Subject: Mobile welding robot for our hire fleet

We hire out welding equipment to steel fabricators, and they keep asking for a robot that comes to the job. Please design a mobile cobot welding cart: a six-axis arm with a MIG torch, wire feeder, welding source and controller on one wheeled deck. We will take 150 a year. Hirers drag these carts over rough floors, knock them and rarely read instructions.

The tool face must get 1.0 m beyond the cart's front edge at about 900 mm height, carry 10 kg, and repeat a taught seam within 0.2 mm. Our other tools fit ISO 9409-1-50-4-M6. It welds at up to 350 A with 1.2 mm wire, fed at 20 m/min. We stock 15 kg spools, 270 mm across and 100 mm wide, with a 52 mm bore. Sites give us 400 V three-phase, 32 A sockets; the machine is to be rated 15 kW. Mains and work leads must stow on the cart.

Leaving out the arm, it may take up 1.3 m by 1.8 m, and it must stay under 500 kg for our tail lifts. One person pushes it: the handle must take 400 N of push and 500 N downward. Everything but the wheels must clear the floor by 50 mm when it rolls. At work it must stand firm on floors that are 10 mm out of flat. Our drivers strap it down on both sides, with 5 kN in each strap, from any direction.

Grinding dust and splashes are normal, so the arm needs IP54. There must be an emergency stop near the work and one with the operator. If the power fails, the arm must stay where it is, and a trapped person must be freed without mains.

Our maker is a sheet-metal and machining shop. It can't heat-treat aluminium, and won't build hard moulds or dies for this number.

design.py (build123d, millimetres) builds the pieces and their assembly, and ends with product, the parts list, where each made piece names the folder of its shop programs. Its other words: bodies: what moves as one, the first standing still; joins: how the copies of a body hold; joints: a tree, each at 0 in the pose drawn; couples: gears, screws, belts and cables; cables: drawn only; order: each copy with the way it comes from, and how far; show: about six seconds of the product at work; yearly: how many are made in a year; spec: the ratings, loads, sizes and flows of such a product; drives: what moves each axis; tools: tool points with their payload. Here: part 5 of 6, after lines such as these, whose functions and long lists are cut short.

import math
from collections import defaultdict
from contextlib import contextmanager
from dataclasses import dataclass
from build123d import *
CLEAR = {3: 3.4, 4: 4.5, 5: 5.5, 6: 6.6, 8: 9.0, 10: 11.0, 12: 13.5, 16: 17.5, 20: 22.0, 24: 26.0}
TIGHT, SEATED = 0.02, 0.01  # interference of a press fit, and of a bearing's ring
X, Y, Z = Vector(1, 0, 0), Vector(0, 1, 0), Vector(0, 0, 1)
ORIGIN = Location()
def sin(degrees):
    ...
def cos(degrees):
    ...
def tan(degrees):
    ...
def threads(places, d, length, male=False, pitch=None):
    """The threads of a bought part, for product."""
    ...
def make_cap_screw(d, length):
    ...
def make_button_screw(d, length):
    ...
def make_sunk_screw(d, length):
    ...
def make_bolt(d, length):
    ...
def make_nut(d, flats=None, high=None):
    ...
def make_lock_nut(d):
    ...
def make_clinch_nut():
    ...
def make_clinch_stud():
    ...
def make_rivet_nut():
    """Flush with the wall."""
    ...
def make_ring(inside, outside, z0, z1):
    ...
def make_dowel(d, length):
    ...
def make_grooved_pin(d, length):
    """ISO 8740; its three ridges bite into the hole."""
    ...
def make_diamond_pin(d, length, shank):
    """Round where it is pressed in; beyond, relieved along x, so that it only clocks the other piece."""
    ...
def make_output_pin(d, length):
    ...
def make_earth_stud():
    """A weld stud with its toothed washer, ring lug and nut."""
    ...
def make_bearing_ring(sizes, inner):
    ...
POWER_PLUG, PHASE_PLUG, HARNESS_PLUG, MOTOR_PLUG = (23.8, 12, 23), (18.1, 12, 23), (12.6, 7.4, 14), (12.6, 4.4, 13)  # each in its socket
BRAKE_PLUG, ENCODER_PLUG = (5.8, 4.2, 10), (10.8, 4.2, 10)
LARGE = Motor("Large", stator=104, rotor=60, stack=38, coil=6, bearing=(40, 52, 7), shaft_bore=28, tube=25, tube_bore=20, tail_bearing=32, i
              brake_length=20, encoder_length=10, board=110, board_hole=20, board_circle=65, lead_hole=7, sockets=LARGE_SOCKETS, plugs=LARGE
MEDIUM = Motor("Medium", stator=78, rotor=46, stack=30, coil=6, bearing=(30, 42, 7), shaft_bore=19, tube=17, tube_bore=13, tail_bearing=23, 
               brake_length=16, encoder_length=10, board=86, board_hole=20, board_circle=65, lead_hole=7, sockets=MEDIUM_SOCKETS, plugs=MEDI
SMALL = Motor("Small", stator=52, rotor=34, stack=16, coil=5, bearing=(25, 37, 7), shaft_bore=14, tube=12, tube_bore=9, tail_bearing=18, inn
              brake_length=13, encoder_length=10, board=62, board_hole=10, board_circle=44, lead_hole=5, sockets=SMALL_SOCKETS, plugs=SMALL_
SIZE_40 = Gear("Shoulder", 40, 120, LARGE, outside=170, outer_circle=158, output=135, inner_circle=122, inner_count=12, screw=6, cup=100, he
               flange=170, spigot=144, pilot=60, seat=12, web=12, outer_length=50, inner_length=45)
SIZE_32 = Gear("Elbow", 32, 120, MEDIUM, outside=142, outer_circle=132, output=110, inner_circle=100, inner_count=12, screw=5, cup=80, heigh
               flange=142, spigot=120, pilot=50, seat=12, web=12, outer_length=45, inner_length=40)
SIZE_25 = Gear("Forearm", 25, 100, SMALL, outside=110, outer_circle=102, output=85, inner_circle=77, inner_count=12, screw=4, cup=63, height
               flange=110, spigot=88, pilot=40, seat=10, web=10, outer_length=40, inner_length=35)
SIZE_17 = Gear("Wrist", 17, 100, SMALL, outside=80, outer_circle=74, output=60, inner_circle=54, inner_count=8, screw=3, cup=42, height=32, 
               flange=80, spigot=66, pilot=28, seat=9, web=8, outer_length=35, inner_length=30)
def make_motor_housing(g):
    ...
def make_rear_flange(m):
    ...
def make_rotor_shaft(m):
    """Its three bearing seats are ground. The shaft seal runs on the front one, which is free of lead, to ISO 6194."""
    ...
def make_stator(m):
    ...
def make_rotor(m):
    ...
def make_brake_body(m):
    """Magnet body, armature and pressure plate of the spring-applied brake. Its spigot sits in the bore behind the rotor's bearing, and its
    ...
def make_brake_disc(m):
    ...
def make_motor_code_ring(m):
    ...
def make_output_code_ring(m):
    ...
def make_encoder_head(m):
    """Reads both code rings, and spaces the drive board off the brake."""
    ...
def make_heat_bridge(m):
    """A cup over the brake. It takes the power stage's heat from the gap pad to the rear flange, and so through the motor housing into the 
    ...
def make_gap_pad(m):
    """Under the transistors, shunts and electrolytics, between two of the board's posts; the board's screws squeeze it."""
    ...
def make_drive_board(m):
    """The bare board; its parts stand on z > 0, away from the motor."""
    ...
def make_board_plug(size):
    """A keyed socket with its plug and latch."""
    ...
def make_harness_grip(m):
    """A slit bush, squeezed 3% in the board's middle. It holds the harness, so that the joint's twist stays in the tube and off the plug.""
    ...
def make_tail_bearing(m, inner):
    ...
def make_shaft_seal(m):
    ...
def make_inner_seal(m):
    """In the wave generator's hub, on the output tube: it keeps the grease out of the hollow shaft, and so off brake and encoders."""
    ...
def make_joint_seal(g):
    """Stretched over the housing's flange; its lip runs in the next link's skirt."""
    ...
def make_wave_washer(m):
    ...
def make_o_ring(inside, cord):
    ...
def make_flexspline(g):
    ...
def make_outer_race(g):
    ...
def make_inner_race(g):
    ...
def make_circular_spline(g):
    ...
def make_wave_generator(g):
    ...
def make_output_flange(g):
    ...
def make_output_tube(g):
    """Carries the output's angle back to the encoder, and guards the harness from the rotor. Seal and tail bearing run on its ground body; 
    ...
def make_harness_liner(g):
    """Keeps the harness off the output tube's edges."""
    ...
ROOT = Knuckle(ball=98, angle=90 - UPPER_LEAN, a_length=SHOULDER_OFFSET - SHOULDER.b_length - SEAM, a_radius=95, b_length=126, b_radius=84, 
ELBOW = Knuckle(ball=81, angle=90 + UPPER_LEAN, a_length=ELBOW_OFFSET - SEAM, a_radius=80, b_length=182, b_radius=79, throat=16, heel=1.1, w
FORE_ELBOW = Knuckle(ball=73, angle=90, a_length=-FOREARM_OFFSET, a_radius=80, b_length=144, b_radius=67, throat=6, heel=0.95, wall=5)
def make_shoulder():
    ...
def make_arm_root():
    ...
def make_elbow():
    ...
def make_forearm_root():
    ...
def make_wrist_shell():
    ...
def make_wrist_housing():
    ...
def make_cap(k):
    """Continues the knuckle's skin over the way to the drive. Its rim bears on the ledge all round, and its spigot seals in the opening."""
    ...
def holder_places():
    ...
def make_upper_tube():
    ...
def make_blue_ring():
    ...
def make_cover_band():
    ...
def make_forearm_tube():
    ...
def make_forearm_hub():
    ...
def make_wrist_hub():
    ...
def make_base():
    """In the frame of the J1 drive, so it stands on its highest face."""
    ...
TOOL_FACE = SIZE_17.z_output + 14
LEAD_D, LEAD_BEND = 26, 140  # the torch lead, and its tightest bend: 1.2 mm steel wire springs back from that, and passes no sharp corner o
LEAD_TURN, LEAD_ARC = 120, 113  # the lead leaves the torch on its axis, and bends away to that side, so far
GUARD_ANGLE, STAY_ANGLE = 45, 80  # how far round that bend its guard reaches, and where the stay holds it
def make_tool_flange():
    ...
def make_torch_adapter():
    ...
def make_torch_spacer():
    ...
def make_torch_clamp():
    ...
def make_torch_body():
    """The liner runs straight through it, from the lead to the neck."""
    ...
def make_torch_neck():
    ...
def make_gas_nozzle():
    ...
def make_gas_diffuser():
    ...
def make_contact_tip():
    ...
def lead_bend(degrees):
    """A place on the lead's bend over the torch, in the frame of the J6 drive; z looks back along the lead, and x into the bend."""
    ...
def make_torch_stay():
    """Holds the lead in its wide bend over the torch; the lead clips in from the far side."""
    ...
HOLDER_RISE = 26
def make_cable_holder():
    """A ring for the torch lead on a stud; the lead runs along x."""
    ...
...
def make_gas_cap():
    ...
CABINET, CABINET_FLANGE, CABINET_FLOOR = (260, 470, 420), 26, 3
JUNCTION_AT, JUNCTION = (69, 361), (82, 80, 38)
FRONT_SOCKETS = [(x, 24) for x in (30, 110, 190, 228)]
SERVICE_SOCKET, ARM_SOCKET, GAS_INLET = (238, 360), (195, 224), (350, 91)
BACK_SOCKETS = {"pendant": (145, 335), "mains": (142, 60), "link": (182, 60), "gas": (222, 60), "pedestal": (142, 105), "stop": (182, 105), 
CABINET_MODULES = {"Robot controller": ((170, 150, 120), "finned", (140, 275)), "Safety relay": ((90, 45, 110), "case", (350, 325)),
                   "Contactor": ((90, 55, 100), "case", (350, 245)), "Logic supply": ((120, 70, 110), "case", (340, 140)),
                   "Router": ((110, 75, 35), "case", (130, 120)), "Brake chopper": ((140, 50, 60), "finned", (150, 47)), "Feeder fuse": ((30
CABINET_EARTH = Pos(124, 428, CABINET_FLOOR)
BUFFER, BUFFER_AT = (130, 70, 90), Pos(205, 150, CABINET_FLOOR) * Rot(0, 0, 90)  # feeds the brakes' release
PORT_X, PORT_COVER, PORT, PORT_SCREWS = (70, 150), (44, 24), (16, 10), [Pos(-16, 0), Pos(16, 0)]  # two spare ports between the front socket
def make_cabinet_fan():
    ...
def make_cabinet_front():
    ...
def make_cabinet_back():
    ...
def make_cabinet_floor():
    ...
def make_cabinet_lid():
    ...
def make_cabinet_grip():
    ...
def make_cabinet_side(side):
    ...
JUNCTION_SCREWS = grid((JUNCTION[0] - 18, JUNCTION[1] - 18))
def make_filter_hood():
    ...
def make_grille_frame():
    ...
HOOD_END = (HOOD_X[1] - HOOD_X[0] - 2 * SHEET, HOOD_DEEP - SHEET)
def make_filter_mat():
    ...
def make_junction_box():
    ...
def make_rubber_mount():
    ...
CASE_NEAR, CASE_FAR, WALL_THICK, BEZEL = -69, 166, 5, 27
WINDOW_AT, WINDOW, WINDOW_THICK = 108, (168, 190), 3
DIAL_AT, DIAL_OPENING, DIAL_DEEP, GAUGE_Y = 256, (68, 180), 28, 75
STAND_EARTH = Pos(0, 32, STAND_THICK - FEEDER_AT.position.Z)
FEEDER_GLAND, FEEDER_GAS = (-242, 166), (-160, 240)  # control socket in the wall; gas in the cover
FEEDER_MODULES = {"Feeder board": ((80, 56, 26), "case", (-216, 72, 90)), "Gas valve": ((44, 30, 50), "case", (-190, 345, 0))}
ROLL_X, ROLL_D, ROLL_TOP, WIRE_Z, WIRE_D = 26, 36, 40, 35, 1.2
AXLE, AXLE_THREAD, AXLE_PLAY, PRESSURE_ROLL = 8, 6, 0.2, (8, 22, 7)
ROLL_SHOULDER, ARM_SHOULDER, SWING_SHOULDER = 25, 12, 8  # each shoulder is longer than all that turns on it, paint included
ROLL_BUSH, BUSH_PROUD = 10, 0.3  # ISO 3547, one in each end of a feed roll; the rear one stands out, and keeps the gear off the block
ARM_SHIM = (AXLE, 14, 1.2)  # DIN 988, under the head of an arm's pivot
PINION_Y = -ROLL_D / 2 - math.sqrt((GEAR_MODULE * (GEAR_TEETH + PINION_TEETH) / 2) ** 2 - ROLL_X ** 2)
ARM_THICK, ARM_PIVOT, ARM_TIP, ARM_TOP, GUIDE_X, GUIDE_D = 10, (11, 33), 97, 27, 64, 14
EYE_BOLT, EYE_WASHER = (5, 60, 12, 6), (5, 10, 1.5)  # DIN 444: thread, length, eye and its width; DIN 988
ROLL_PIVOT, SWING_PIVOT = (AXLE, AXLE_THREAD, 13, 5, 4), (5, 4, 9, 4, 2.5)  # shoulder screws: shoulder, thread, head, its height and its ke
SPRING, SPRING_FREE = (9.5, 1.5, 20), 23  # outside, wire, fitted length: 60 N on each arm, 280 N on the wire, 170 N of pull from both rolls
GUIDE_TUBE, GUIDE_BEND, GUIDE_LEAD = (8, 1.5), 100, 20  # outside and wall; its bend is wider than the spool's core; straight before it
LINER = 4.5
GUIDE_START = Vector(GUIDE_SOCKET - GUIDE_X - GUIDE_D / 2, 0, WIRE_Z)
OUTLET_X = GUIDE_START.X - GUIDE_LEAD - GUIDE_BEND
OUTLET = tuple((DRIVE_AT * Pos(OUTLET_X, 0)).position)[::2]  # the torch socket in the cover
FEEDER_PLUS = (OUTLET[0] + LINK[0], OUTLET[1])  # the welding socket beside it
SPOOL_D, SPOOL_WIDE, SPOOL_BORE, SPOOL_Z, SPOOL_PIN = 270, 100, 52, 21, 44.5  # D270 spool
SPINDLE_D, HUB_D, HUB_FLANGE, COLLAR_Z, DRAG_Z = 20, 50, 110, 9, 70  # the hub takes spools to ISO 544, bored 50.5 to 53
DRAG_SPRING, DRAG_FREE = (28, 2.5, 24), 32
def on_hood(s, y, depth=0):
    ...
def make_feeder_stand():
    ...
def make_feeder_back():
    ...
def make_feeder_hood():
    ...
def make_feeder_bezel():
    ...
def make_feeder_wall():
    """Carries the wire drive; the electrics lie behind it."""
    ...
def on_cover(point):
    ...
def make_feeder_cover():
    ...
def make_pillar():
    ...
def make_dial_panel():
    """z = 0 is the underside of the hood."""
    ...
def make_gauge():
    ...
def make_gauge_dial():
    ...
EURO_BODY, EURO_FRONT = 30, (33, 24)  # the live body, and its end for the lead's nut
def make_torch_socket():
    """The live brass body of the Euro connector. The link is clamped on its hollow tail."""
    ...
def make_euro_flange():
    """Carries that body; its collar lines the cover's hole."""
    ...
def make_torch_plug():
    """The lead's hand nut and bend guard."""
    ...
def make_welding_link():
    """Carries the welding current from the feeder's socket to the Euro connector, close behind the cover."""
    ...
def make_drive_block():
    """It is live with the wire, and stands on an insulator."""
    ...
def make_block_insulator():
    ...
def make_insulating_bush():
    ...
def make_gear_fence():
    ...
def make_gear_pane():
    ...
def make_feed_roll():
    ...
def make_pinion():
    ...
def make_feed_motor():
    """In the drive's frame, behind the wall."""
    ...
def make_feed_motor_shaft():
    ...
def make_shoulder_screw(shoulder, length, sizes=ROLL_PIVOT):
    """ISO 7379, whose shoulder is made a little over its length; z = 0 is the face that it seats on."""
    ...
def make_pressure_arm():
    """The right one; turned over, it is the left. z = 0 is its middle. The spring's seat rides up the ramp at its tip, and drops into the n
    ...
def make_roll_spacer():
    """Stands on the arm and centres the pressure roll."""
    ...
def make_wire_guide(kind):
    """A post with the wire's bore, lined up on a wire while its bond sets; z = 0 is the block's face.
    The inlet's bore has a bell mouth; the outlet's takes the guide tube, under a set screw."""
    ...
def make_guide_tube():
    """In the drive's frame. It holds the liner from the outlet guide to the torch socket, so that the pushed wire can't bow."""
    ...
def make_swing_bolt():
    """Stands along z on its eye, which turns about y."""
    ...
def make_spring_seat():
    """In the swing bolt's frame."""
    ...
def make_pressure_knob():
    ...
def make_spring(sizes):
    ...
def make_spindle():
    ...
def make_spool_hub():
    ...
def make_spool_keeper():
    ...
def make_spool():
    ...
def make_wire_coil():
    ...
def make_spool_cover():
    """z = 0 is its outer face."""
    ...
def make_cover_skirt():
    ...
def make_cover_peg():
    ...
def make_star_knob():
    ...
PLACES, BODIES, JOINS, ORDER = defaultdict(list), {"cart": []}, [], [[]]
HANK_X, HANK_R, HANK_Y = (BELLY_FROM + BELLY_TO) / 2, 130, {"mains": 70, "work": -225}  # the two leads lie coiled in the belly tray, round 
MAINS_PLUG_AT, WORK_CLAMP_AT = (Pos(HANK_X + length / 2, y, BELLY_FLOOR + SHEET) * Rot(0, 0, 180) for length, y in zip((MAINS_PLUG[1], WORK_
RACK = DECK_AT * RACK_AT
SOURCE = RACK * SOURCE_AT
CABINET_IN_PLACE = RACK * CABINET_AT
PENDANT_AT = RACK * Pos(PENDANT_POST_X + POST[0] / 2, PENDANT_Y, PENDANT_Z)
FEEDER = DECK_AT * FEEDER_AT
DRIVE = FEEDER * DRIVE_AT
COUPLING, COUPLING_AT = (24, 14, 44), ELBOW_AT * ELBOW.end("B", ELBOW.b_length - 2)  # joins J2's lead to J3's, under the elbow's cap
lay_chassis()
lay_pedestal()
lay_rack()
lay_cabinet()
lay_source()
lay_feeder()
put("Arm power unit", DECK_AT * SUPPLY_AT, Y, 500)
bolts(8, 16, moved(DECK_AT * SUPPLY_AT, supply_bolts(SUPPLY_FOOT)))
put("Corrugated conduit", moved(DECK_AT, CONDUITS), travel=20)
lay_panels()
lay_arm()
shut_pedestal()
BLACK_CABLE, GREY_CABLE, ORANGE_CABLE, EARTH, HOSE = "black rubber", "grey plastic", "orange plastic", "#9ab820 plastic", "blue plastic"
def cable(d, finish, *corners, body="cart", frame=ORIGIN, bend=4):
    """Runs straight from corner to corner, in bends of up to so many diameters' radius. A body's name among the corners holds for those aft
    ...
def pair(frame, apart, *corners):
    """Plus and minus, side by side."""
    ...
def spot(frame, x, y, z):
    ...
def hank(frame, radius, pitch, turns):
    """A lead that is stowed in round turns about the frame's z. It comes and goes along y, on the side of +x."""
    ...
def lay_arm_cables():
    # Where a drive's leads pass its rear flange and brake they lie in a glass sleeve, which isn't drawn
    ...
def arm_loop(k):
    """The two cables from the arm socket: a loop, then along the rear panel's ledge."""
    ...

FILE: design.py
def lay_torch_lead():
    """Liner, gas hose and welding current from the feeder; the arc's sense lead joins them at the fork, in a conduit of its own.
    The lead slides in its holders. It and the conduit draw what J1 needs from their loops behind the feeder, and the wrist's slack is the free arc behind the forearm."""
    socket = spot(FEEDER * on_cover(OUTLET), 0, 0, 70)
    held = [spot(TUBE_AT * place, x, 0, HOLDER_RISE) for place in holder_places() for x in (25, -25)]
    fork, over = Vector(-280, 262, 895), Vector(-345, 325, 1000)  # hangs free and follows J1
    on_bend = lambda degrees, back=0: spot(TOOL_AT * lead_bend(degrees), 0, 0, -back)
    corner = lambda degrees: on_bend(0, LEAD_BEND * tan(degrees / 2))
    cable(LEAD_D, BLACK_CABLE, socket, LEAD_BEND, (socket.X, 140, socket.Z), (-30, 140, 310), (-290, 390, 310), (-262, 240, 810), "shoulder", fork, over, "upper arm", *held,
          (-880, 225, 1570), "forearm", (-1250, 290, 1530), "flange", on_bend(LEAD_ARC, 220), corner(LEAD_ARC), on_bend(0))
    cable(LEAD_D + 10, BLACK_CABLE, on_bend(0), LEAD_BEND, corner(GUARD_ANGLE), on_bend(GUARD_ANGLE), body="flange")  # the bend guard
    cable(LEAD_D, BLACK_CABLE, source_socket("sense"), source_socket("sense", 110), (290, 510, 420), (170, 435, 309), *hank(Pos(40, 335, DECK_HEIGHT + 14) * Rot(0, 0, 90), 100, 34, 2),
          (-30, 435, 450), (-40, 290, 560), (-110, 230, 635), (-152, 230, 723), (-185, 230, 795), "shoulder", (-225, 235, 855), fork)
    cable(2 * LEAD_D - 6, BLACK_CABLE, fork + (fork - over) * 0.15, fork + (over - fork) * 0.45, body="shoulder")  # sleeve over the fork
    plus = spot(FEEDER * on_cover(FEEDER_PLUS), 0, 0, 24)
    cable(14, BLACK_CABLE, source_socket("plus"), source_socket("plus", 75), (200, 490, 520), (70, 240, 525), (10, 60, 530), (plus.X, 40, 620), (plus.X, plus.Y + 80, plus.Z), plus)


def source_socket(key, out=0):
    x, z = SOURCE_SOCKETS[key]
    return spot(SOURCE, -x, SOURCE_LONG + 24 + out, SOURCE_HIGH / 2 + z)


def cabinet_socket(key, out=0):
    x, z = BACK_SOCKETS[key]
    return spot(CABINET_IN_PLACE, CABINET[0] - x, CABINET[1] + 24 + out, z)


def lay_mains():
    conduit, second = (place.position for place in moved(DECK_AT, CONDUITS))
    gap, back = RACK.position.X + (GUARD_X[1] + RACK_X - UPRIGHT[0]) / 2, SUPPLY_AT.position.Y + SUPPLY[1] / 2
    gland = {key: (RACK * panel_gland(key)).position for key in PANEL_GLANDS}
    level, floor = gland["source"].Z, DECK_HEIGHT + BELLY_FLOOR + SHEET
    plug, clamp = spot(DECK_AT * MAINS_PLUG_AT, 0, 0, MAINS_PLUG[0] / 2 - 4), spot(DECK_AT * WORK_CLAMP_AT, 0, WORK_CLAMP[1] / 2 - 6, WORK_CLAMP[2] / 2)
    stowed = {key: hank(Pos(HANK_X, y, floor + 7), HANK_R, 15, 5) for key, y in HANK_Y.items()}  # each lead is over 5 m long
    switch, fuses = (spot(RACK, RACK_X + 28, *at) for at in (SWITCH_AT, RED_COVER[:2]))
    cable(14, BLACK_CABLE, plug, plug + X * 35, *stowed["mains"], 56, (HANK_X + HANK_R, HANK_Y["mains"] + 90, 212), (conduit.X, HANK_Y["mains"] + 90, 212), (conduit.X, 250, 222), (conduit.X, conduit.Y, 222),
          (conduit.X, conduit.Y, 630), (switch.X + 2, conduit.Y, 722), (switch.X + 2, switch.Y, 722), switch + Z * SWITCH_BODY[1] / 2)
    cable(14, GREY_CABLE, switch + Y * SWITCH_BODY[0] / 2, (switch.X, fuses.Y - FUSE_BLOCK[0] / 2, switch.Z))  # 6 mm2, as is the source's lead
    start = lambda key, y: [(fuses.X, y, fuses.Z + FUSE_BLOCK[1] / 2), (fuses.X + 12, gland[key].Y, level), gland[key] + X * 16]  # in the box the cores lie loose
    cable(14, BLACK_CABLE, *start("source", gland["source"].Y), (gap, gland["source"].Y, level), (gap, source_socket("mains", 46).Y, level), source_socket("mains", 46), source_socket("mains"), bend=3)
    cable(8, BLACK_CABLE, *start("power unit", 265), (260, gland["power unit"].Y, level), (260, gland["power unit"].Y + 20, 540), (260, back, 540))  # 1.5 mm2 with earth, as is the cabinet's
    cable(8, BLACK_CABLE, *start("cabinet", 245), (cabinet_socket("mains").X, gland["cabinet"].Y, level), cabinet_socket("mains", 60), cabinet_socket("mains"))
    cable(9, BLACK_CABLE, *arm_loop(1), (230, 235, 759), (230, 235, 500), (230, back, 500))
    hook = spot(RACK * HOOK_AT, 0, -HOOK[1], HOOK[0] / 2 + 5 - 90)
    cable(9, BLACK_CABLE, cabinet_socket("pendant"), cabinet_socket("pendant", 100), (hook.X + 90, hook.Y, hook.Z + 60), *hank(Pos(*hook) * ALONG_Y, 90, 10, 8),
          36, (hook.X + 90, hook.Y + 80, 815), (602, 300, 785), spot(PENDANT_AT, 22, PENDANT[1] / 2, 40))  # 5 m, coiled on its hook
    for key, into, out, z in (("link", "control", 66, 715), ("stop", "stop", 84, 735)):
        cable(8, GREY_CABLE, cabinet_socket(key), cabinet_socket(key, 130 if key == "link" else 215), (gap, 290 if key == "link" else 325, z), (gap, source_socket(into, out).Y, z), source_socket(into, out), source_socket(into))
    minus = source_socket("minus", 56)
    cable(14, BLACK_CABLE, clamp, clamp + X * 40, *stowed["work"], 56, (HANK_X + HANK_R, HANK_Y["work"] + 90, 212), (425, HANK_Y["work"] + 90, 195), (425, minus.Y, 195), (425, minus.Y, 300), (490, minus.Y, 400), (490, minus.Y, 530), minus, source_socket("minus"))
    lug = lambda place: spot(place, 0, 0, 10)
    terminal, rack, (chassis, by_feeder, by_pedestal) = lug(RACK * PANEL_EARTH), lug(RACK * RACK_EARTH), map(lug, moved(DECK_AT, DECK_EARTHS))
    cable(4, EARTH, switch - Z * SWITCH_BODY[1] / 2, switch - Z * 33, (752, 215, switch.Z - 33), (752, 215, terminal.Z), (752, terminal.Y, terminal.Z), terminal)
    cable(8, EARTH, terminal, (752, terminal.Y - 10, terminal.Z), (752, gland["rack"].Y + 60, level + 8), (752, gland["rack"].Y, level), gland["rack"] - X * 60, (gland["rack"].X - 60, rack.Y + 25, rack.Z + 8), rack, bend=3)  # 16 mm2
    cable(7, EARTH, terminal, (755, terminal.Y, terminal.Z - 12), (755, second.Y, 597), (second.X, second.Y, 588), (second.X, second.Y, 255), (chassis.X + 20, 265, 255), chassis - Z * 22, chassis)  # 16 mm2
    for start, end in ((by_feeder, lug(FEEDER * STAND_EARTH)), (by_pedestal, lug(DECK_AT * PEDESTAL_AT * PEDESTAL_EARTH)), (by_feeder, spot(DECK_AT * SUPPLY_AT, -SUPPLY[0] / 2, -120, 30))):
        cable(4, EARTH, start, start + Z * 22, (start + end) / 2 + Z * 22, end)


def lay_cabinet_wiring():
    """In the cabinet's frame."""
    wire = lambda d, *corners, finish=GREY_CABLE: cable(d, finish, *corners, frame=CABINET_IN_PLACE)
    (pendant, mains, link, gas, pedestal, stop, feeder), arm = (cabinet_socket(key, -40) for key in BACK_SOCKETS), (CABINET[0] - 16, *ARM_SOCKET)
    wire(8, mains, mains - Y * 40, (90, 360, 60), (90, 360, 105))  # to the logic supply
    wire(3, mains + X * 6, mains + Vector(6, -26, 0), spot(CABINET_IN_PLACE * CABINET_EARTH, 0, 0, 10), finish=EARTH)
    top = CABINET_FLOOR + BUFFER[2]
    wire(4, (112, 300, 150), (190, 300, 150), (190, 200, 150), (190, 200, top))  # 24 V to the buffer
    wire(4, (185, 170, top), (185, 170, 215), (122, 170, 215))  # and on to the controller
    wire(4, (205, 200, top), (205, 200, 170), (140, 300, 195), (80, 320, 195), (80, 320, 217.5), finish=ORANGE_CABLE)  # its 48 V, to the contactor's arm side
    wire(4, pedestal, pedestal - Y * 18, (215, 425, 125), (220, 200, 125), (220, 200, top))  # release button to the buffer
    wire(4, pedestal + Z * 5, pedestal + Vector(0, -16, 5), (125, 425, 310), (112, 390, 310))  # the pedestal's stop button to the relay
    wire(4, (112, 380, 155), (140, 380, 155), (140, 380, 325), (112, 380, 325))  # 24 V to the safety relay
    pair(CABINET_IN_PLACE, (2.5, 0, 0), (60, 280, 125), (60, 235, 125), (130, 150, 110), (130, 20, 110), (130, 20, 126))  # 24 V to the fan
    wire(4, (50, 320, 302.5), (50, 320, 272.5))  # relay to the contactor's coils
    wire(5, pendant, pendant - Y * 20, (95, 415, 330), (95, 395, 330))  # stop button and pendant to the relay
    wire(5, (70, 305, 325), (70, 225, 325))  # relay to the controller
    wire(4, (60, 395, 315), (60, 420, 315), (78, 425, 130), stop - Y * 25, stop)  # relay to the source's contactor
    for y, z in ((325, 235), (355, 255)):
        wire(8, arm, (200, *ARM_SOCKET), (150, y, z), (102, y, z), finish=ORANGE_CABLE)  # 48 V to and from the contactor
    wire(5, (80, 305, 240), (80, 255, 240), (80, 250, 185), (90, 200, 47), (62, 200, 47), finish=ORANGE_CABLE)  # the contactor's arm side to the chopper
    wire(5, (45, 305, 235), (45, 265, 235), (45, 265, 80), finish=ORANGE_CABLE)  # and to the feeder's fuse
    wire(5, (30, 287, 70), (30, 425, 70), feeder - Y * 20, feeder, finish=ORANGE_CABLE)
    wire(4, arm, (215, *ARM_SOCKET), (160, 120, 245), (122, 120, 245))  # CAN
    wire(5, (20, 130, 200), (20, 130, 157.5))  # controller to the router
    wire(5, (105, 215, 200), (105, 215, 40), (78, 330, 40), link - Y * 50, link)  # welder link
    wire(5, (SERVICE_SOCKET[0], 16, SERVICE_SOCKET[1]), (SERVICE_SOCKET[0], 90, 330), (122, 90, 330))
    *fields, (guard, low) = FRONT_SOCKETS[::-1]
    for k, (x, z) in enumerate(fields):
        wire(3, (x, 16, z), (x, 60, z), (110 - 12 * k, 75, 100), (110 - 12 * k, 75, 200))  # field inputs and outputs
    wire(4, (guard, 16, low), (guard, 45, low), (62, 70, 95), (62, 62, 200))  # two-channel safeguard input, for a scanner or a screen's switch, to the controller
    wire(7, (SERVICE_SOCKET[0] - 4, -28, SERVICE_SOCKET[1] - 29), (SERVICE_SOCKET[0] - 6, -28, 95), (FRONT_SOCKETS[-1][0], -52, 55), (FRONT_SOCKETS[-1][0], -52, low), (FRONT_SOCKETS[-1][0], -24, low), finish=BLACK_CABLE)
    wire(8, (CABINET[0] - 16, *GAS_INLET), (170, *GAS_INLET), (150, 350, 20), (38, 350, 20), gas - Y * 50, gas, finish=HOSE)


def lay_source_wiring():
    """In the source's frame."""
    wire = lambda d, *corners, finish=ORANGE_CABLE: cable(d, finish, *corners, frame=SOURCE)
    inside = lambda key, out=0: source_socket(key, -40 - out)
    lug = lambda key, out=0: source_socket(key, -24 - WELD_SEAT - LUG_BARREL[1] - out) + Vector(-cos(LUG_TURNS[key]), 0, sin(LUG_TURNS[key])) * LUG_BARREL[0]
    wire(14, inside("mains"), inside("mains", 40), (108, 645, 146), (108, 645, 102), finish=GREY_CABLE)  # mains to the contactor
    wire(14, (108, 605, 102), (108, 605, 182), (70, 225, 182), (70, 225, 132), finish=GREY_CABLE)  # and on to the inverter
    wire(4, inside("stop"), inside("stop", 25), (90, 675, 86), (90, 660, 86), finish=GREY_CABLE)  # its coils
    wire(6, inside("control"), inside("control", 30), (10, 600, 182), (10, 205, 182), (10, 205, 132), finish=GREY_CABLE)
    wire(5, inside("feeder"), inside("feeder", 18), (36, 690, 110), (36, 690, 195), (36, 215, 195), (36, 215, 132), finish=GREY_CABLE)  # wire speed and gas command, to the feeder
    wire(4, (-120, 600, 140), (-120, 590, 170), (-80, 250, 170), (-80, 250, 132), finish=GREY_CABLE)  # current sensor to the inverter
    wire(3, inside("sense"), inside("sense", 22), (-70, 685, 195), (-50, 230, 195), (-50, 230, 132), finish=GREY_CABLE)  # voltage at the torch
    wire(3, inside("minus", 14) + Z * 12, inside("minus", 16) + Z * 44, (-40, 230, 190), (-40, 230, 132), finish=GREY_CABLE)  # and at the work
    earth = SOURCE * SOURCE_EARTH
    wire(4, inside("mains") - Z * 8, inside("mains", 17) - Z * 8, spot(earth, 0, 0, 110), spot(earth, 0, 0, 10), finish=EARTH)
    pair(SOURCE, (0, 0, 2.5), (-100, 110, 110), (-115, 110, 110), (-115, 66, 110), (-90, 66, 110))  # fan
    for x in (-20, 20):
        wire(9, (x, 285, 110), (x, 310, 110))  # inverter to transformer
        wire(14, (x, 440, 90), (x, 465, 90))  # transformer to rectifier
    wire(14, (0, 565, 80), (0, 585, 80))  # rectifier to choke
    wire(13, (-24, 605, 112), (-24, 605, 146), lug("minus"))
    wire(13, (-92, 530, 102), (-92, 530, 120), (-108, 560, 120), (-108, 620, 120), lug("plus"))  # through the current sensor

def lay_feeder_lines():
    """In the feeder's frame."""
    line = lambda d, finish, *corners: cable(d, finish, *corners, frame=FEEDER)
    inlet, outlet = (spot(DRIVE, s * (GUIDE_X + GUIDE_D / 2), -WIRE_D / 2, WIRE_Z) for s in (1, -1))
    (gx, gz), (sx, sz), stub = FEEDER_GLAND, FEEDER_GAS, CASE_FAR - 14
    gauge = FEEDER * on_hood(DIAL_AT, GAUGE_Y, DIAL_DEEP + 16)
    line(WIRE_D, "copper", (44, -SPOOL_Z - SPOOL_WIDE / 2, 118.7), spot(DRIVE, 90, -WIRE_D / 2, WIRE_Z), inlet, outlet)
    cable(LINER, BLACK_CABLE, spot(DRIVE, *GUIDE_START), spot(DRIVE, OUTLET_X, 0, WIRE_Z), (OUTLET[0], CASE_FAR + SHEET + 70, OUTLET[1]), frame=FEEDER, bend=GUIDE_BEND / LINER)
    line(8, BLACK_CABLE, (gx, -WALL_THICK - 24, gz), (gx, -62, gz), (gx + 55, -48, gz - 36), (-150, -12, 112), (-20, -12, 100), (30, 30, 100), (30, 50, 140), (-40, 70, 140), (-40, 200, 100), (-40, 770, 100),
         source_socket("feeder", 125), source_socket("feeder"))
    line(5, GREY_CABLE, (gx, 16 - WALL_THICK, gz), (gx, 35, gz), (-240, 35, 130), (-230, 50, 100), (-230, 26, 100))
    supply = cabinet_socket("feeder")
    line(6, BLACK_CABLE, (-200, 26, 60), (-200, 110, 60), (-70, 110, 130), (-25, 20, 150), (-25, -14, 160), (76, -40, 145), (150, -40, 65), (174, -40, -15), (174, -40, -142),
         (174, 465, -142), (174, 465, supply.Z - FEEDER.position.Z), cabinet_socket("feeder", 60), supply)
    line(5, GREY_CABLE, (-205, 26, 85), (-205, 50, 85), spot(DRIVE, 80, PINION_Y - 56, -WALL_THICK - 48))  # motor and its encoder
    pair(FEEDER, (2, 2, 2), (-235, 26, 60), (-235, 45, 60), (-245, 60, 200), (-225, 60, 290), (-235, 30, 345), (-212, 30, 345))  # valve
    line(8, HOSE, cabinet_socket("gas"), cabinet_socket("gas", 70), (165, 415, 290), (150, 474, 115), (sx, 412, 115), (sx, 260, sz), (sx, CASE_FAR + SHEET + 24, sz))
    line(6, HOSE, (sx, stub, sz), (sx, 110, sz), (-170, 90, 345), (-180, 50, 345))
    line(6, HOSE, (-168, 25, 345), (-140, 25, 325), (-130, 120, 240), spot(gauge, 0, 0, -25), gauge.position)
    line(6, HOSE, gauge.position, spot(gauge, 0, 0, -35), (-140, 125, 195), (-225, 125, 215), (-240, 146, 268), (OUTLET[0], 146, 268), (OUTLET[0], 146, OUTLET[1] - EURO_BODY / 2))


lay_arm_cables()
lay_torch_lead()
lay_mains()
lay_cabinet_wiring()
lay_source_wiring()
lay_feeder_lines()

# ================================================================ product
S235, DC01, SHAFT_STEEL, BRASS = "mild steel S235", "steel DC01", "alloy steel 42CrMo4", "brass C360"
# The links are A356-T6, 70 HB at least: a heat treater gives them that temper between casting and machining. The shop lists the alloy without it
# Every edge of a case or panel that a hand can reach is rounded to 0.5 mm before coating; the pieces are drawn without that
ALUMINIUM, CAST_ALUMINIUM, SHEET_ALUMINIUM = "aluminium 6061-T6", "aluminium A356", "aluminium 5052-H32"
BLACK, DARK_GREY, GREY, RED, WHITE = "#1d1d1f paint", "#323234 paint", "#8c8d90 paint", "#dc1414 paint", "#ececee paint"
BRIGHT, BLACK_PLASTIC, RED_PLASTIC = "aluminium", "#18181a plastic", "#dc1414 plastic"
RIGID_CASTER, SWIVEL_CASTER = "rigid caster 175, rubber tyre, 300 kg", "swivel caster 175 with brake, rubber tyre, 300 kg"
FOOT, SMALL_FOOT = "levelling foot 150 M24, stainless", "levelling foot 120 M24, stainless"
PENDANT_UNIT, GAS_COUPLING, GAUGE = "teach pendant 24 V with two-channel emergency stop", "gas quick coupling M20 with cap", "gas flow gauge 50, 0 to 25 l/min"
FEED_MOTOR, SPOOL_UNIT = "DC worm gear motor 24 V 120 W, 350 rpm, with encoder and insulated shaft", "spool D270 with 15 kg of 1.2 mm welding wire"
TORCH = "air-cooled robot MIG torch 350 A, neck 22 degrees"
REDUCER_40, REDUCER_32, REDUCER_25, REDUCER_17 = (f"strain wave reducer SHG-{g.size}-{g.ratio} with crossed roller bearing" for g in (SIZE_40, SIZE_32, SIZE_25, SIZE_17))
LARGE_MOTOR, MEDIUM_MOTOR, SMALL_MOTOR = (f"frameless brushless motor {m.stator}, 48 V {watts} W {torque} N m" for m, watts, torque in ((LARGE, 1200, 4.7), (MEDIUM, 830, 2.2), (SMALL, 150, 0.55)))
LARGE_BRAKE, MEDIUM_BRAKE, SMALL_BRAKE = (f"spring-applied electromagnetic brake, coil 48 V {watts} W, {torque} N m" for watts, torque in ((10, 7), (10, 3.2), (5, 0.6)))
BULKHEAD_THREAD = threads([ORIGIN], BULKHEAD, 16, male=True, pitch=BULKHEAD_PITCH)
TOOL_POINT = (TOOL_AT * Pos(0, 0, TOOL_FACE)).position
WELD_SOCKET, EURO_CONNECTOR = "insulated welding socket 35-50, 350 A, with its twist-lock plug", "Euro central connector 350 A in its insulating flange 85"
BUTTON_THREADS = threads([ORIGIN], BUTTON_THREAD, 14, male=True, pitch=BULKHEAD_PITCH)


def race_threads(g):
    return threads(g.inner_screws(Pos(0, 0, g.z_race + 1)), g.screw, 2 * g.screw + 3)


def made(folder, material, finish, **more):
    return {"folder": folder, "material": material, "finish": finish, **more}


def bought(name, finish=None, grams=None, **more):
    return {"bought": name, **({"finish": finish} if finish else {}), **({"grams": grams} if grams else {}), **more}


def copies(name, piece):
    return [place * piece for place in PLACES[name]]


if __name__ == "__main__":
    assembly = Compound(children=[
        *copies("Deck", make_deck()),  # Deck
        *copies("Deck rail", make_deck_rail()),  # Deck rail
        *copies("Rail cap", make_plate(RAIL_HIGH, RAIL_WIDE, TUBE_GAUGE, 2 * TUBE_GAUGE)),  # Rail cap
        *copies("Cross member", make_cross_member()),  # Cross member
        *copies("Front rim", make_deck_rim(-1)),  # Front rim
        *copies("Rear rim", make_deck_rim(1)),  # Rear rim
        *copies("Foot bracket", make_foot_bracket()),  # Foot bracket
        *copies("Centre bracket", make_centre_bracket()),  # Centre bracket
        *copies("Lashing lug", make_lashing_lug()),  # Lashing lug
        *copies("Caster pad", make_caster_pad()),  # Caster pad
        *copies("Belly tray", make_belly_tray()),  # Belly tray
        *copies("Belly hatch", make_belly_hatch()),  # Belly hatch
        *copies("Edge guard", make_edge_guard()),  # Edge guard
        *copies("Wear strip", make_plate(*STRIP[2:], SHEET, 8)),  # Wear strip
        *copies("Rail plug", make_tube_plug(RAIL_HIGH, RAIL_WIDE)),  # Rail plug
        *copies("Rigid fork", make_rigid_fork()),  # Rigid fork
        *copies("Rigid wheel", make_wheel()),  # Rigid wheel
        *copies("Swivel plate", make_swivel_plate()),  # Swivel plate
        *copies("Swivel fork", make_swivel_fork()),  # Swivel fork
        *copies("Brake pedal", make_brake_pedal()),  # Brake pedal
        *copies("Pedal tread", make_pedal_tread()),  # Pedal tread
        *copies("Swivel wheel", make_wheel()),  # Swivel wheel
        *copies("Levelling foot", make_levelling_foot(FOOT_PAD)),  # Levelling foot
        *copies("Levelling foot rubber", make_foot_rubber(FOOT_PAD)),  # Levelling foot rubber
        *copies("Centre foot", make_levelling_foot(CENTRE_PAD)),  # Centre foot
        *copies("Centre foot rubber", make_foot_rubber(CENTRE_PAD)),  # Centre foot rubber
        *copies("Pedestal foot", make_pedestal_foot()),  # Pedestal foot
        *copies("Pedestal shell", make_pedestal_shell()),  # Pedestal shell
        *copies("Pedestal far shell", make_pedestal_far_shell()),  # Pedestal far shell
        *copies("Pedestal hatch", make_pedestal_hatch()),  # Pedestal hatch
        *copies("Pedestal stop button", make_panel_button("Pedestal stop button")),  # Pedestal stop button
        *copies("Brake release button", make_panel_button("Brake release button")),  # Brake release button
        *copies("Button ring", make_ring(BUTTON_THREAD, 29, 0, 6)),  # Button ring
        *copies("Pedestal cap", make_pedestal_cap()),  # Pedestal cap
        *copies("Arm plate", make_arm_plate()),  # Arm plate
        *copies("Main post", make_main_post()),  # Main post
        *copies("Front post", make_front_post()),  # Front post
        *copies("Rear post", make_rear_post()),  # Rear post
        *copies("End rail", make_box_tube(BAR, BAR, END_RAIL)),  # End rail
        *copies("Far rail", make_far_rail()),  # Far rail
        *copies("Rear rail", make_rear_rail()),  # Rear rail
        *copies("Front rail", make_box_tube(BAR, BAR, RACK_Y - 2 * FRONT_POST[1])),  # Front rail
        *copies("Cross rail", make_box_tube(BAR, BAR, RACK_X - 2 * BAR)),  # Cross rail
        *copies("Kick rail", make_box_tube(KICK_HIGH, BAR, END_RAIL)),  # Kick rail
        *copies("Bearer leg", make_box_tube(BAR, BAR, BEARER_TOP - BAR)),  # Bearer leg
        *copies("Handle upright", make_box_tube(*UPRIGHT, UPRIGHT_LENGTH)),  # Handle upright
        *copies("Pendant post", make_box_tube(*POST, PENDANT_POST_LENGTH)),  # Pendant post
        *copies("Handle post", make_handle_post()),  # Handle post
        *copies("Upright foot", make_plate(*UPRIGHT, UPRIGHT_FOOT, 2 * TUBE_GAUGE)),  # Upright foot
        *copies("Handle brace", make_handle_brace()),  # Handle brace
        *copies("Handle tube", make_handle_tube()),  # Handle tube
        *copies("Rack foot", make_plate(*RACK_FOOT, 4, [FOOT_HOLE], CLEAR[8])),  # Rack foot
        *copies("Shelf", make_shelf()),  # Shelf
        *copies("Shelf gusset", make_shelf_gusset()),  # Shelf gusset
        *copies("Lead hook", make_lead_hook()),  # Lead hook
        *copies("Pendant cradle", make_pendant_cradle()),  # Pendant cradle
        *copies("Handle cap", make_handle_cap()),  # Handle cap
        *copies("Earth stud", make_earth_stud()),  # Earth stud
        *copies("Flange diamond pin", make_diamond_pin(6, 12, 8)),  # Flange diamond pin
        *copies("Upright plug", make_tube_plug(*UPRIGHT)),  # Upright plug
        *copies("Main post plug", make_tube_plug(*MAIN_POST, 10)),  # Main post plug
        *copies("Front post plug", make_tube_plug(*FRONT_POST)),  # Front post plug
        *copies("Post plug", make_tube_plug(*POST)),  # Post plug
        *copies("Guard panel", make_guard_panel()),  # Guard panel
        *copies("Rear panel", make_rear_panel()),  # Rear panel
        *copies("Mains box", make_mains_box()),  # Mains box
        *copies("Mains box near end", make_mains_end()),  # Mains box near end
        *copies("Mains box far end", make_mains_end(CHEEK_SCREWS)),  # Mains box far end
        *copies("Mains box cheek", make_mains_cheek()),  # Mains box cheek
        *copies("Grey cover", make_mains_cover(GREY_COVER)),  # Grey cover
        *copies("Red cover", make_mains_cover(RED_COVER)),  # Red cover
        *copies("Fuse block", make_module(FUSE_BLOCK)),  # Fuse block
        *copies("Main switch", make_main_switch()),  # Main switch
        *copies("Corrugated conduit", make_conduit()),  # Corrugated conduit
        *copies("Mains plug", make_mains_plug()),  # Mains plug
        *copies("Work clamp", make_work_clamp()),  # Work clamp
        *copies("Teach pendant", make_pendant()),  # Teach pendant
        *copies("Pendant screen", make_pendant_screen()),  # Pendant screen
        *copies("Emergency stop button", make_stop_button()),  # Emergency stop button
        *copies("Arm power unit", make_arm_supply()),  # Arm power unit
        *copies("Cabinet floor", make_cabinet_floor()),  # Cabinet floor
        *copies("Cabinet front", make_cabinet_front()),  # Cabinet front
        *copies("Cabinet back", make_cabinet_back()),  # Cabinet back
        *copies("Cabinet lid", make_cabinet_lid()),  # Cabinet lid
        *copies("Cabinet grip", make_cabinet_grip()),  # Cabinet grip
        *copies("Cabinet mounting side", make_cabinet_side(-1)),  # Cabinet mounting side
        *copies("Cabinet socket side", make_cabinet_side(1)),  # Cabinet socket side
        *copies("Filter hood", make_filter_hood()),  # Filter hood
        *copies("Hood end", make_plate(*HOOD_END, SHEET, SHEET + 0.5)),  # Hood end
        *copies("Grille frame", make_grille_frame()),  # Grille frame
        *copies("Port cover", make_plate(*PORT_COVER, SHEET, 4, PORT_SCREWS, CLEAR[5])),  # Port cover
        *copies("Filter mat", make_filter_mat()),  # Filter mat
        *copies("Junction box", make_junction_box()),  # Junction box
        *copies("Junction lid", make_plate(*JUNCTION[:2], SHEET, 5, JUNCTION_SCREWS, CLEAR[5])),  # Junction lid
        *copies("Rubber mount", make_rubber_mount()),  # Rubber mount
        *copies("Cabinet fan", make_cabinet_fan()),  # Cabinet fan
        *copies("Panel socket", make_panel_socket()),  # Panel socket
        *copies("Mains socket", make_panel_socket()),  # Mains socket
        *copies("Welding socket", make_welding_socket()),  # Welding socket
        *copies("Welding socket shell", make_welding_shell()),  # Welding socket shell
        *copies("Welding socket collar", make_welding_collar()),  # Welding socket collar
        *copies("Welding lug", make_welding_lug()),  # Welding lug
        *copies("Cable gland 14", make_gland(14)),  # Cable gland 14
        *copies("Cable gland 8", make_gland(8)),  # Cable gland 8
        *copies("Gas union", make_panel_socket(keyed=False)),  # Gas union
        *copies("Service socket", make_service_socket()),  # Service socket
        *copies("Arm socket", make_arm_socket()),  # Arm socket
        *copies("Base socket", make_base_socket()),  # Base socket
        *copies("Base plug", make_base_plug()),  # Base plug
        *copies("Gas inlet", make_gas_inlet()),  # Gas inlet
        *copies("Gas inlet cap", make_gas_cap()),  # Gas inlet cap
        *copies("Robot controller", make_module(*CABINET_MODULES["Robot controller"][:2])),  # Robot controller
        *copies("Safety relay", make_module(*CABINET_MODULES["Safety relay"][:2])),  # Safety relay
        *copies("Contactor", make_module(*CABINET_MODULES["Contactor"][:2])),  # Contactor
        *copies("Logic supply", make_module(*CABINET_MODULES["Logic supply"][:2])),  # Logic supply
        *copies("Router", make_module(*CABINET_MODULES["Router"][:2])),  # Router
        *copies("Brake chopper", make_module(*CABINET_MODULES["Brake chopper"][:2])),  # Brake chopper
        *copies("Feeder fuse", make_module(*CABINET_MODULES["Feeder fuse"][:2])),  # Feeder fuse
        *copies("Buffer supply", make_module(BUFFER)),  # Buffer supply
        *copies("Source cover", make_source_cover()),  # Source cover
        *copies("Source front", make_source_front()),  # Source front
        *copies("Grille end", make_grille_end()),  # Grille end
        *copies("Source back", make_source_back()),  # Source back
        *copies("Source tray", make_source_tray()),  # Source tray
        *copies("Source baffle", make_source_baffle()),  # Source baffle
        *copies("Source fan", make_module(*SOURCE_MODULES["Source fan"][:2])),  # Source fan
        *copies("Inverter", make_module(*SOURCE_MODULES["Inverter"][:2])),  # Inverter
        *copies("Transformer", make_module(*SOURCE_MODULES["Transformer"][:2])),  # Transformer
        *copies("Output rectifier", make_module(*SOURCE_MODULES["Output rectifier"][:2])),  # Output rectifier
        *copies("Choke", make_module(*SOURCE_MODULES["Choke"][:2])),  # Choke
        *copies("Source contactor", make_module(*SOURCE_MODULES["Source contactor"][:2])),  # Source contactor
        *copies("Current sensor", make_module(*SOURCE_MODULES["Current sensor"][:2])),  # Current sensor
        *copies("Grille thumb screw", make_thumb_screw()),  # Grille thumb screw
        *copies("Feeder stand", make_feeder_stand()),  # Feeder stand
        *copies("Feeder wall", make_feeder_wall()),  # Feeder wall
        *copies("Feeder back", make_feeder_back()),  # Feeder back
        *copies("Feeder hood", make_feeder_hood()),  # Feeder hood
        *copies("Feeder bezel", make_feeder_bezel()),  # Feeder bezel
        *copies("Bezel knob", make_thumb_screw()),  # Bezel knob
        *copies("Feeder cover", make_feeder_cover()),  # Feeder cover
        *copies("Dial panel", make_dial_panel()),  # Dial panel
        *copies("Feeder window", make_plate(*WINDOW, WINDOW_THICK, 6, grid((WINDOW[0] - 16, WINDOW[1] - 16)), 6)),  # Feeder window
        *copies("Feeder pillar", make_pillar()),  # Feeder pillar
        *copies("Gas gauge", make_gauge()),  # Gas gauge
        *copies("Gas gauge dial", make_gauge_dial()),  # Gas gauge dial
        *copies("Torch socket", make_torch_socket()),  # Torch socket
        *copies("Torch socket flange", make_euro_flange()),  # Torch socket flange
        *copies("Torch plug", make_torch_plug()),  # Torch plug
        *copies("Welding link", make_welding_link()),  # Welding link
        *copies("Feeder board", make_module(*FEEDER_MODULES["Feeder board"][:2])),  # Feeder board
        *copies("Gas valve", make_module(*FEEDER_MODULES["Gas valve"][:2])),  # Gas valve
        *copies("Feed motor", make_feed_motor()),  # Feed motor
        *copies("Feed motor shaft", make_feed_motor_shaft()),  # Feed motor shaft
        *copies("Drive block", make_drive_block()),  # Drive block
        *copies("Block insulator", make_block_insulator()),  # Block insulator
        *copies("Insulating bush", make_insulating_bush()),  # Insulating bush
        *copies("Gear fence", make_gear_fence()),  # Gear fence
        *copies("Gear pane", make_gear_pane()),  # Gear pane
        *copies("Feed pinion", make_pinion()),  # Feed pinion
        *copies("Feed roll", make_feed_roll()),  # Feed roll
        *copies("Roll bush", make_ring(AXLE + 0.04, AXLE + 2 + TIGHT, -ROLL_BUSH, 0)),  # Roll bush
        *copies("Roll axle", make_shoulder_screw(ROLL_SHOULDER, 11)),  # Roll axle
        *copies("Arm pivot", make_shoulder_screw(ARM_SHOULDER, 11)),  # Arm pivot
        *copies("Arm pivot washer", make_ring(*ARM_SHIM[:2], 0, ARM_SHIM[2])),  # Arm pivot washer
        *copies("Pressure arm", make_pressure_arm()),  # Pressure arm
        *copies("Roll spacer", make_roll_spacer()),  # Roll spacer
        *copies("Pressure roll inner ring", make_bearing_ring(PRESSURE_ROLL, True)),  # Pressure roll inner ring
        *copies("Pressure roll outer ring", make_bearing_ring(PRESSURE_ROLL, False)),  # Pressure roll outer ring
        *copies("Middle guide", make_wire_guide("middle")),  # Middle guide
        *copies("Inlet guide", make_wire_guide("inlet")),  # Inlet guide
        *copies("Outlet guide", make_wire_guide("outlet")),  # Outlet guide
        *copies("Guide tube", make_guide_tube()),  # Guide tube
        *copies("Pressure spring", make_spring(SPRING)),  # Pressure spring
        *copies("Drag spring", make_spring(DRAG_SPRING)),  # Drag spring
        *copies("Swing bolt", make_swing_bolt()),  # Swing bolt
        *copies("Swing bolt washer", make_ring(*EYE_WASHER[:2], 0, EYE_WASHER[2])),  # Swing bolt washer
        *copies("Swing bolt pivot", make_shoulder_screw(SWING_SHOULDER, 8, SWING_PIVOT)),  # Swing bolt pivot
        *copies("Spring seat", make_spring_seat()),  # Spring seat
        *copies("Pressure knob", make_pressure_knob()),  # Pressure knob
        *copies("Spool spindle", make_spindle()),  # Spool spindle
        *copies("Spool hub", make_spool_hub()),  # Spool hub
        *copies("Drag washer", make_ring(SPINDLE_D + 0.2, 50, COLLAR_Z, COLLAR_Z + 2)),  # Drag washer
        *copies("Thrust washer", make_ring(SPINDLE_D + 0.2, 32, 0, 2)),  # Thrust washer
        *copies("Spring washer", make_ring(13, 32, 0, 2.5)),  # Spring washer
        *copies("Wire spool", make_spool()),  # Wire spool
        *copies("Wire coil", make_wire_coil()),  # Wire coil
        *copies("Spool keeper", make_spool_keeper()),  # Spool keeper
        *copies("Spool cover", make_spool_cover()),  # Spool cover
        *copies("Cover skirt", make_cover_skirt()),  # Cover skirt
        *copies("Cover peg", make_cover_peg()),  # Cover peg
        *copies("Spool drive pin", make_grooved_pin(10, 25)),  # Spool drive pin
        *copies("Star knob", make_star_knob()),  # Star knob
        *copies("Base", make_base()),  # Base
        *copies("Shoulder", make_shoulder()),  # Shoulder
        *copies("Arm root", make_arm_root()),  # Arm root
        *copies("Elbow", make_elbow()),  # Elbow
        *copies("Forearm root", make_forearm_root()),  # Forearm root
        *copies("Wrist shell", make_wrist_shell()),  # Wrist shell
        *copies("Wrist housing", make_wrist_housing()),  # Wrist housing
        *copies("Upper arm tube", make_upper_tube()),  # Upper arm tube
        *copies("Forearm tube", make_forearm_tube()),  # Forearm tube
        *copies("Root cap", make_cap(ROOT)),  # Root cap
        *copies("Elbow cap", make_cap(ELBOW)),  # Elbow cap
        *copies("Forearm cap", make_cap(FORE_ELBOW)),  # Forearm cap
        *copies("Blue ring", make_blue_ring()),  # Blue ring
        *copies("Cover band", make_cover_band()),  # Cover band
        *copies("Forearm hub", make_forearm_hub()),  # Forearm hub
        *copies("Wrist hub", make_wrist_hub()),  # Wrist hub
        *copies("Tool flange", make_tool_flange()),  # Tool flange
        *copies("Torch adapter", make_torch_adapter()),  # Torch adapter
        *copies("Torch spacer", make_torch_spacer()),  # Torch spacer
        *copies("Torch clamp", make_torch_clamp()),  # Torch clamp
        *copies("Torch stay", make_torch_stay()),  # Torch stay
        *copies("Torch body", make_torch_body()),  # Torch body
        *copies("Torch neck", make_torch_neck()),  # Torch neck
        *copies("Gas nozzle", make_gas_nozzle()),  # Gas nozzle
        *copies("Gas diffuser", make_gas_diffuser()),  # Gas diffuser
        *copies("Contact tip", make_contact_tip()),  # Contact tip
        *copies("Cable holder", make_cable_holder()),  # Cable holder
        *copies("Size 40 flexspline", make_flexspline(SIZE_40)),  # Size 40 flexspline
        *copies("Size 40 output bearing outer ring", make_outer_race(SIZE_40)),  # Size 40 output bearing outer ring
        *copies("Size 40 output bearing inner ring", make_inner_race(SIZE_40)),  # Size 40 output bearing inner ring
        *copies("Size 40 circular spline", make_circular_spline(SIZE_40)),  # Size 40 circular spline
        *copies("Size 32 flexspline", make_flexspline(SIZE_32)),  # Size 32 flexspline
        *copies("Size 32 output bearing outer ring", make_outer_race(SIZE_32)),  # Size 32 output bearing outer ring
        *copies("Size 32 output bearing inner ring", make_inner_race(SIZE_32)),  # Size 32 output bearing inner ring
        *copies("Size 32 circular spline", make_circular_spline(SIZE_32)),  # Size 32 circular spline
        *copies("Size 25 flexspline", make_flexspline(SIZE_25)),  # Size 25 flexspline
        *copies("Size 25 output bearing outer ring", make_outer_race(SIZE_25)),  # Size 25 output bearing outer ring
        *copies("Size 25 output bearing inner ring", make_inner_race(SIZE_25)),  # Size 25 output bearing inner ring
        *copies("Size 25 circular spline", make_circular_spline(SIZE_25)),  # Size 25 circular spline
        *copies("Size 17 flexspline", make_flexspline(SIZE_17)),  # Size 17 flexspline
        *copies("Size 17 output bearing outer ring", make_outer_race(SIZE_17)),  # Size 17 output bearing outer ring
        *copies("Size 17 output bearing inner ring", make_inner_race(SIZE_17)),  # Size 17 output bearing inner ring
        *copies("Size 17 circular spline", make_circular_spline(SIZE_17)),  # Size 17 circular spline
        *copies("Shoulder wave generator", make_wave_generator(SIZE_40)),  # Shoulder wave generator
        *copies("Shoulder motor housing", make_motor_housing(SIZE_40)),  # Shoulder motor housing
        *copies("Shoulder output flange", make_output_flange(SIZE_40)),  # Shoulder output flange
        *copies("Shoulder output tube", make_output_tube(SIZE_40)),  # Shoulder output tube
        *copies("Shoulder harness liner", make_harness_liner(SIZE_40)),  # Shoulder harness liner
        *copies("Shoulder joint seal", make_joint_seal(SIZE_40)),  # Shoulder joint seal
        *copies("Elbow wave generator", make_wave_generator(SIZE_32)),  # Elbow wave generator
        *copies("Elbow motor housing", make_motor_housing(SIZE_32)),  # Elbow motor housing
        *copies("Elbow output flange", make_output_flange(SIZE_32)),  # Elbow output flange
        *copies("Elbow output tube", make_output_tube(SIZE_32)),  # Elbow output tube
        *copies("Elbow harness liner", make_harness_liner(SIZE_32)),  # Elbow harness liner
        *copies("Elbow joint seal", make_joint_seal(SIZE_32)),  # Elbow joint seal
        *copies("Forearm wave generator", make_wave_generator(SIZE_25)),  # Forearm wave generator

        *copies("Forearm motor housing", make_motor_housing(SIZE_25)),  # Forearm motor housing
        *copies("Forearm output flange", make_output_flange(SIZE_25)),  # Forearm output flange
        *copies("Forearm output tube", make_output_tube(SIZE_25)),  # Forearm output tube
        *copies("Forearm harness liner", make_harness_liner(SIZE_25)),  # Forearm harness liner
        *copies("Forearm joint seal", make_joint_seal(SIZE_25)),  # Forearm joint seal
        *copies("Wrist wave generator", make_wave_generator(SIZE_17)),  # Wrist wave generator
        *copies("Wrist motor housing", make_motor_housing(SIZE_17)),  # Wrist motor housing
        *copies("Wrist output flange", make_output_flange(SIZE_17)),  # Wrist output flange
        *copies("Wrist output tube", make_output_tube(SIZE_17)),  # Wrist output tube
        *copies("Wrist harness liner", make_harness_liner(SIZE_17)),  # Wrist harness liner
        *copies("Wrist joint seal", make_joint_seal(SIZE_17)),  # Wrist joint seal
        *copies("Large rotor shaft", make_rotor_shaft(LARGE)),  # Large rotor shaft
        *copies("Large rear flange", make_rear_flange(LARGE)),  # Large rear flange
        *copies("Large heat bridge", make_heat_bridge(LARGE)),  # Large heat bridge
        *copies("Large gap pad", make_gap_pad(LARGE)),  # Large gap pad
        *copies("Large stator", make_stator(LARGE)),  # Large stator
        *copies("Large rotor", make_rotor(LARGE)),  # Large rotor
        *copies("Large bearing inner ring", make_bearing_ring(LARGE.bearing, True)),  # Large bearing inner ring
        *copies("Large bearing outer ring", make_bearing_ring(LARGE.bearing, False)),  # Large bearing outer ring
        *copies("Large brake", make_brake_body(LARGE)),  # Large brake
        *copies("Large brake disc", make_brake_disc(LARGE)),  # Large brake disc
        *copies("Large motor encoder ring", make_motor_code_ring(LARGE)),  # Large motor encoder ring
        *copies("Large output encoder ring", make_output_code_ring(LARGE)),  # Large output encoder ring
        *copies("Large encoder head", make_encoder_head(LARGE)),  # Large encoder head
        *copies("Large tail bearing inner ring", make_tail_bearing(LARGE, True)),  # Large tail bearing inner ring
        *copies("Large tail bearing outer ring", make_tail_bearing(LARGE, False)),  # Large tail bearing outer ring
        *copies("Large shaft seal", make_shaft_seal(LARGE)),  # Large shaft seal
        *copies("Large inner seal", make_inner_seal(LARGE)),  # Large inner seal
        *copies("Large wave washer", make_wave_washer(LARGE)),  # Large wave washer
        *copies("Medium rotor shaft", make_rotor_shaft(MEDIUM)),  # Medium rotor shaft
        *copies("Medium rear flange", make_rear_flange(MEDIUM)),  # Medium rear flange
        *copies("Medium heat bridge", make_heat_bridge(MEDIUM)),  # Medium heat bridge
        *copies("Medium gap pad", make_gap_pad(MEDIUM)),  # Medium gap pad
        *copies("Medium stator", make_stator(MEDIUM)),  # Medium stator
        *copies("Medium rotor", make_rotor(MEDIUM)),  # Medium rotor
        *copies("Medium bearing inner ring", make_bearing_ring(MEDIUM.bearing, True)),  # Medium bearing inner ring
        *copies("Medium bearing outer ring", make_bearing_ring(MEDIUM.bearing, False)),  # Medium bearing outer ring
        *copies("Medium brake", make_brake_body(MEDIUM)),  # Medium brake
        *copies("Medium brake disc", make_brake_disc(MEDIUM)),  # Medium brake disc
        *copies("Medium motor encoder ring", make_motor_code_ring(MEDIUM)),  # Medium motor encoder ring
        *copies("Medium output encoder ring", make_output_code_ring(MEDIUM)),  # Medium output encoder ring
        *copies("Medium encoder head", make_encoder_head(MEDIUM)),  # Medium encoder head
        *copies("Medium tail bearing inner ring", make_tail_bearing(MEDIUM, True)),  # Medium tail bearing inner ring
        *copies("Medium tail bearing outer ring", make_tail_bearing(MEDIUM, False)),  # Medium tail bearing outer ring
        *copies("Medium shaft seal", make_shaft_seal(MEDIUM)),  # Medium shaft seal
        *copies("Medium inner seal", make_inner_seal(MEDIUM)),  # Medium inner seal
        *copies("Medium wave washer", make_wave_washer(MEDIUM)),  # Medium wave washer
        *copies("Small rotor shaft", make_rotor_shaft(SMALL)),  # Small rotor shaft
        *copies("Small rear flange", make_rear_flange(SMALL)),  # Small rear flange
        *copies("Small stator", make_stator(SMALL)),  # Small stator
        *copies("Small rotor", make_rotor(SMALL)),  # Small rotor
        *copies("Small bearing inner ring", make_bearing_ring(SMALL.bearing, True)),  # Small bearing inner ring
        *copies("Small bearing outer ring", make_bearing_ring(SMALL.bearing, False)),  # Small bearing outer ring
        *copies("Small brake", make_brake_body(SMALL)),  # Small brake
        *copies("Small brake disc", make_brake_disc(SMALL)),  # Small brake disc
        *copies("Small motor encoder ring", make_motor_code_ring(SMALL)),  # Small motor encoder ring
        *copies("Small output encoder ring", make_output_code_ring(SMALL)),  # Small output encoder ring
        *copies("Small encoder head", make_encoder_head(SMALL)),  # Small encoder head
        *copies("Small tail bearing inner ring", make_tail_bearing(SMALL, True)),  # Small tail bearing inner ring
        *copies("Small tail bearing outer ring", make_tail_bearing(SMALL, False)),  # Small tail bearing outer ring
        *copies("Small shaft seal", make_shaft_seal(SMALL)),  # Small shaft seal
        *copies("Small inner seal", make_inner_seal(SMALL)),  # Small inner seal
        *copies("Small wave washer", make_wave_washer(SMALL)),  # Small wave washer
        *copies("Large drive board", make_drive_board(LARGE)),  # Large drive board
        *copies("Medium drive board", make_drive_board(MEDIUM)),  # Medium drive board
        *copies("Small drive board", make_drive_board(SMALL)),  # Small drive board
        *copies("Large harness grip", make_harness_grip(LARGE)),  # Large harness grip
        *copies("Small harness grip", make_harness_grip(SMALL)),  # Small harness grip
        *copies("Power plug", make_board_plug(POWER_PLUG)),  # Power plug
        *copies("Phase plug", make_board_plug(PHASE_PLUG)),  # Phase plug
        *copies("Harness plug", make_board_plug(HARNESS_PLUG)),  # Harness plug
        *copies("Motor plug", make_board_plug(MOTOR_PLUG)),  # Motor plug
        *copies("Brake plug", make_board_plug(BRAKE_PLUG)),  # Brake plug
        *copies("Encoder plug", make_board_plug(ENCODER_PLUG)),  # Encoder plug
        *copies("Harness coupling", make_board_plug(COUPLING)),  # Harness coupling
        *copies("O-ring 142x1.5", make_o_ring(142, 1.5)),  # O-ring 142x1.5
        *copies("O-ring 118x1.5", make_o_ring(118, 1.5)),  # O-ring 118x1.5
        *copies("O-ring 104x1.5", make_o_ring(104, 1.5)),  # O-ring 104x1.5
        *copies("O-ring 84x1.5", make_o_ring(84, 1.5)),  # O-ring 84x1.5
        *copies("O-ring 91x1", make_o_ring(91, 1)),  # O-ring 91x1
        *copies("O-ring 67x1", make_o_ring(67, 1)),  # O-ring 67x1
        *copies("O-ring 66x1", make_o_ring(66, 1)),  # O-ring 66x1
        *copies("O-ring 46x1", make_o_ring(46, 1)),  # O-ring 46x1
        *copies("O-ring 133x3", make_o_ring(133, 3)),  # O-ring 133x3
        *copies("O-ring 111x3", make_o_ring(111, 3)),  # O-ring 111x3
        *copies("O-ring 87x3", make_o_ring(87, 3)),  # O-ring 87x3
        *copies("Deck grommet", make_grommet(DECK_THICK)),  # Deck grommet
        *copies("Inlet grommet", make_grommet(SHEET, INLET_GROMMET)),  # Inlet grommet
        *copies("Clinch nut M5", make_clinch_nut()),  # Clinch nut M5
        *copies("Clinch stud M5x15", make_clinch_stud()),  # Clinch stud M5x15
        *copies("Rivet nut M5", make_rivet_nut()),  # Rivet nut M5
        *copies("Lock nut M5", make_lock_nut(5)),  # Lock nut M5
        *copies("Lock nut M8", make_lock_nut(8)),  # Lock nut M8
        *copies("Lock nut M12", make_lock_nut(12)),  # Lock nut M12
        *copies("Bulkhead nut", make_nut(BULKHEAD, *BULKHEAD_NUT)),  # Bulkhead nut
        *copies("Thin nut M12", make_nut(12, high=6)),  # Thin nut M12
        *copies("Bolt M8x12", make_bolt(8, 12)),  # Bolt M8x12
        *copies("Bolt M8x16", make_bolt(8, 16)),  # Bolt M8x16
        *copies("Bolt M8x20", make_bolt(8, 20)),  # Bolt M8x20
        *copies("Bolt M10x16", make_bolt(10, 16)),  # Bolt M10x16
        *copies("Bolt M12x20", make_bolt(12, 20)),  # Bolt M12x20
        *copies("Bolt M12x45", make_bolt(12, 45)),  # Bolt M12x45
        *copies("Button screw M3x6", make_button_screw(3, 6)),  # Button screw M3x6
        *copies("Button screw M4x12", make_button_screw(4, 12)),  # Button screw M4x12
        *copies("Button screw M5x8", make_button_screw(5, 8)),  # Button screw M5x8
        *copies("Button screw M5x10", make_button_screw(5, 10)),  # Button screw M5x10
        *copies("Button screw M5x12", make_button_screw(5, 12)),  # Button screw M5x12
        *copies("Button screw M5x16", make_button_screw(5, 16)),  # Button screw M5x16
        *copies("Button screw M5x45", make_button_screw(5, 45)),  # Button screw M5x45
        *copies("Button screw M6x12", make_button_screw(6, 12)),  # Button screw M6x12
        *copies("Cap screw M3x10", make_cap_screw(3, 10)),  # Cap screw M3x10
        *copies("Cap screw M3x12", make_cap_screw(3, 12)),  # Cap screw M3x12
        *copies("Cap screw M3x16", make_cap_screw(3, 16)),  # Cap screw M3x16
        *copies("Cap screw M3x30", make_cap_screw(3, 30)),  # Cap screw M3x30
        *copies("Cap screw M3x35", make_cap_screw(3, 35)),  # Cap screw M3x35
        *copies("Cap screw M4x10", make_cap_screw(4, 10)),  # Cap screw M4x10
        *copies("Cap screw M4x16", make_cap_screw(4, 16)),  # Cap screw M4x16
        *copies("Cap screw M4x35", make_cap_screw(4, 35)),  # Cap screw M4x35
        *copies("Cap screw M4x40", make_cap_screw(4, 40)),  # Cap screw M4x40
        *copies("Cap screw M5x25", make_cap_screw(5, 25)),  # Cap screw M5x25
        *copies("Cap screw M5x40", make_cap_screw(5, 40)),  # Cap screw M5x40
        *copies("Cap screw M5x45", make_cap_screw(5, 45)),  # Cap screw M5x45
        *copies("Cap screw M6x20", make_cap_screw(6, 20)),  # Cap screw M6x20
        *copies("Cap screw M6x25", make_cap_screw(6, 25)),  # Cap screw M6x25
        *copies("Cap screw M6x45", make_cap_screw(6, 45)),  # Cap screw M6x45
        *copies("Cap screw M6x50", make_cap_screw(6, 50)),  # Cap screw M6x50
        *copies("Cap screw M10x12", make_cap_screw(10, 12)),  # Cap screw M10x12
        *copies("Cap screw M10x25", make_cap_screw(10, 25)),  # Cap screw M10x25
        *copies("Cap screw M12x30", make_cap_screw(12, 30)),  # Cap screw M12x30
        *copies("Countersunk screw M4x10", make_sunk_screw(4, 10)),  # Countersunk screw M4x10
        *copies("Countersunk screw M4x12", make_sunk_screw(4, 12)),  # Countersunk screw M4x12
        *copies("Countersunk screw M5x16", make_sunk_screw(5, 16)),  # Countersunk screw M5x16
        *copies("Countersunk screw M6x20", make_sunk_screw(6, 20)),  # Countersunk screw M6x20
        *copies("Diamond pin 3x16", make_output_pin(3, 16)),  # Diamond pin 3x16
        *copies("Diamond pin 4x20", make_output_pin(4, 20)),  # Diamond pin 4x20
        *copies("Diamond pin 5x20", make_output_pin(5, 20)),  # Diamond pin 5x20
        *copies("Diamond pin 6x20", make_output_pin(6, 20)),  # Diamond pin 6x20
        *copies("Dowel 5x16", make_dowel(5, 16)),  # Dowel 5x16
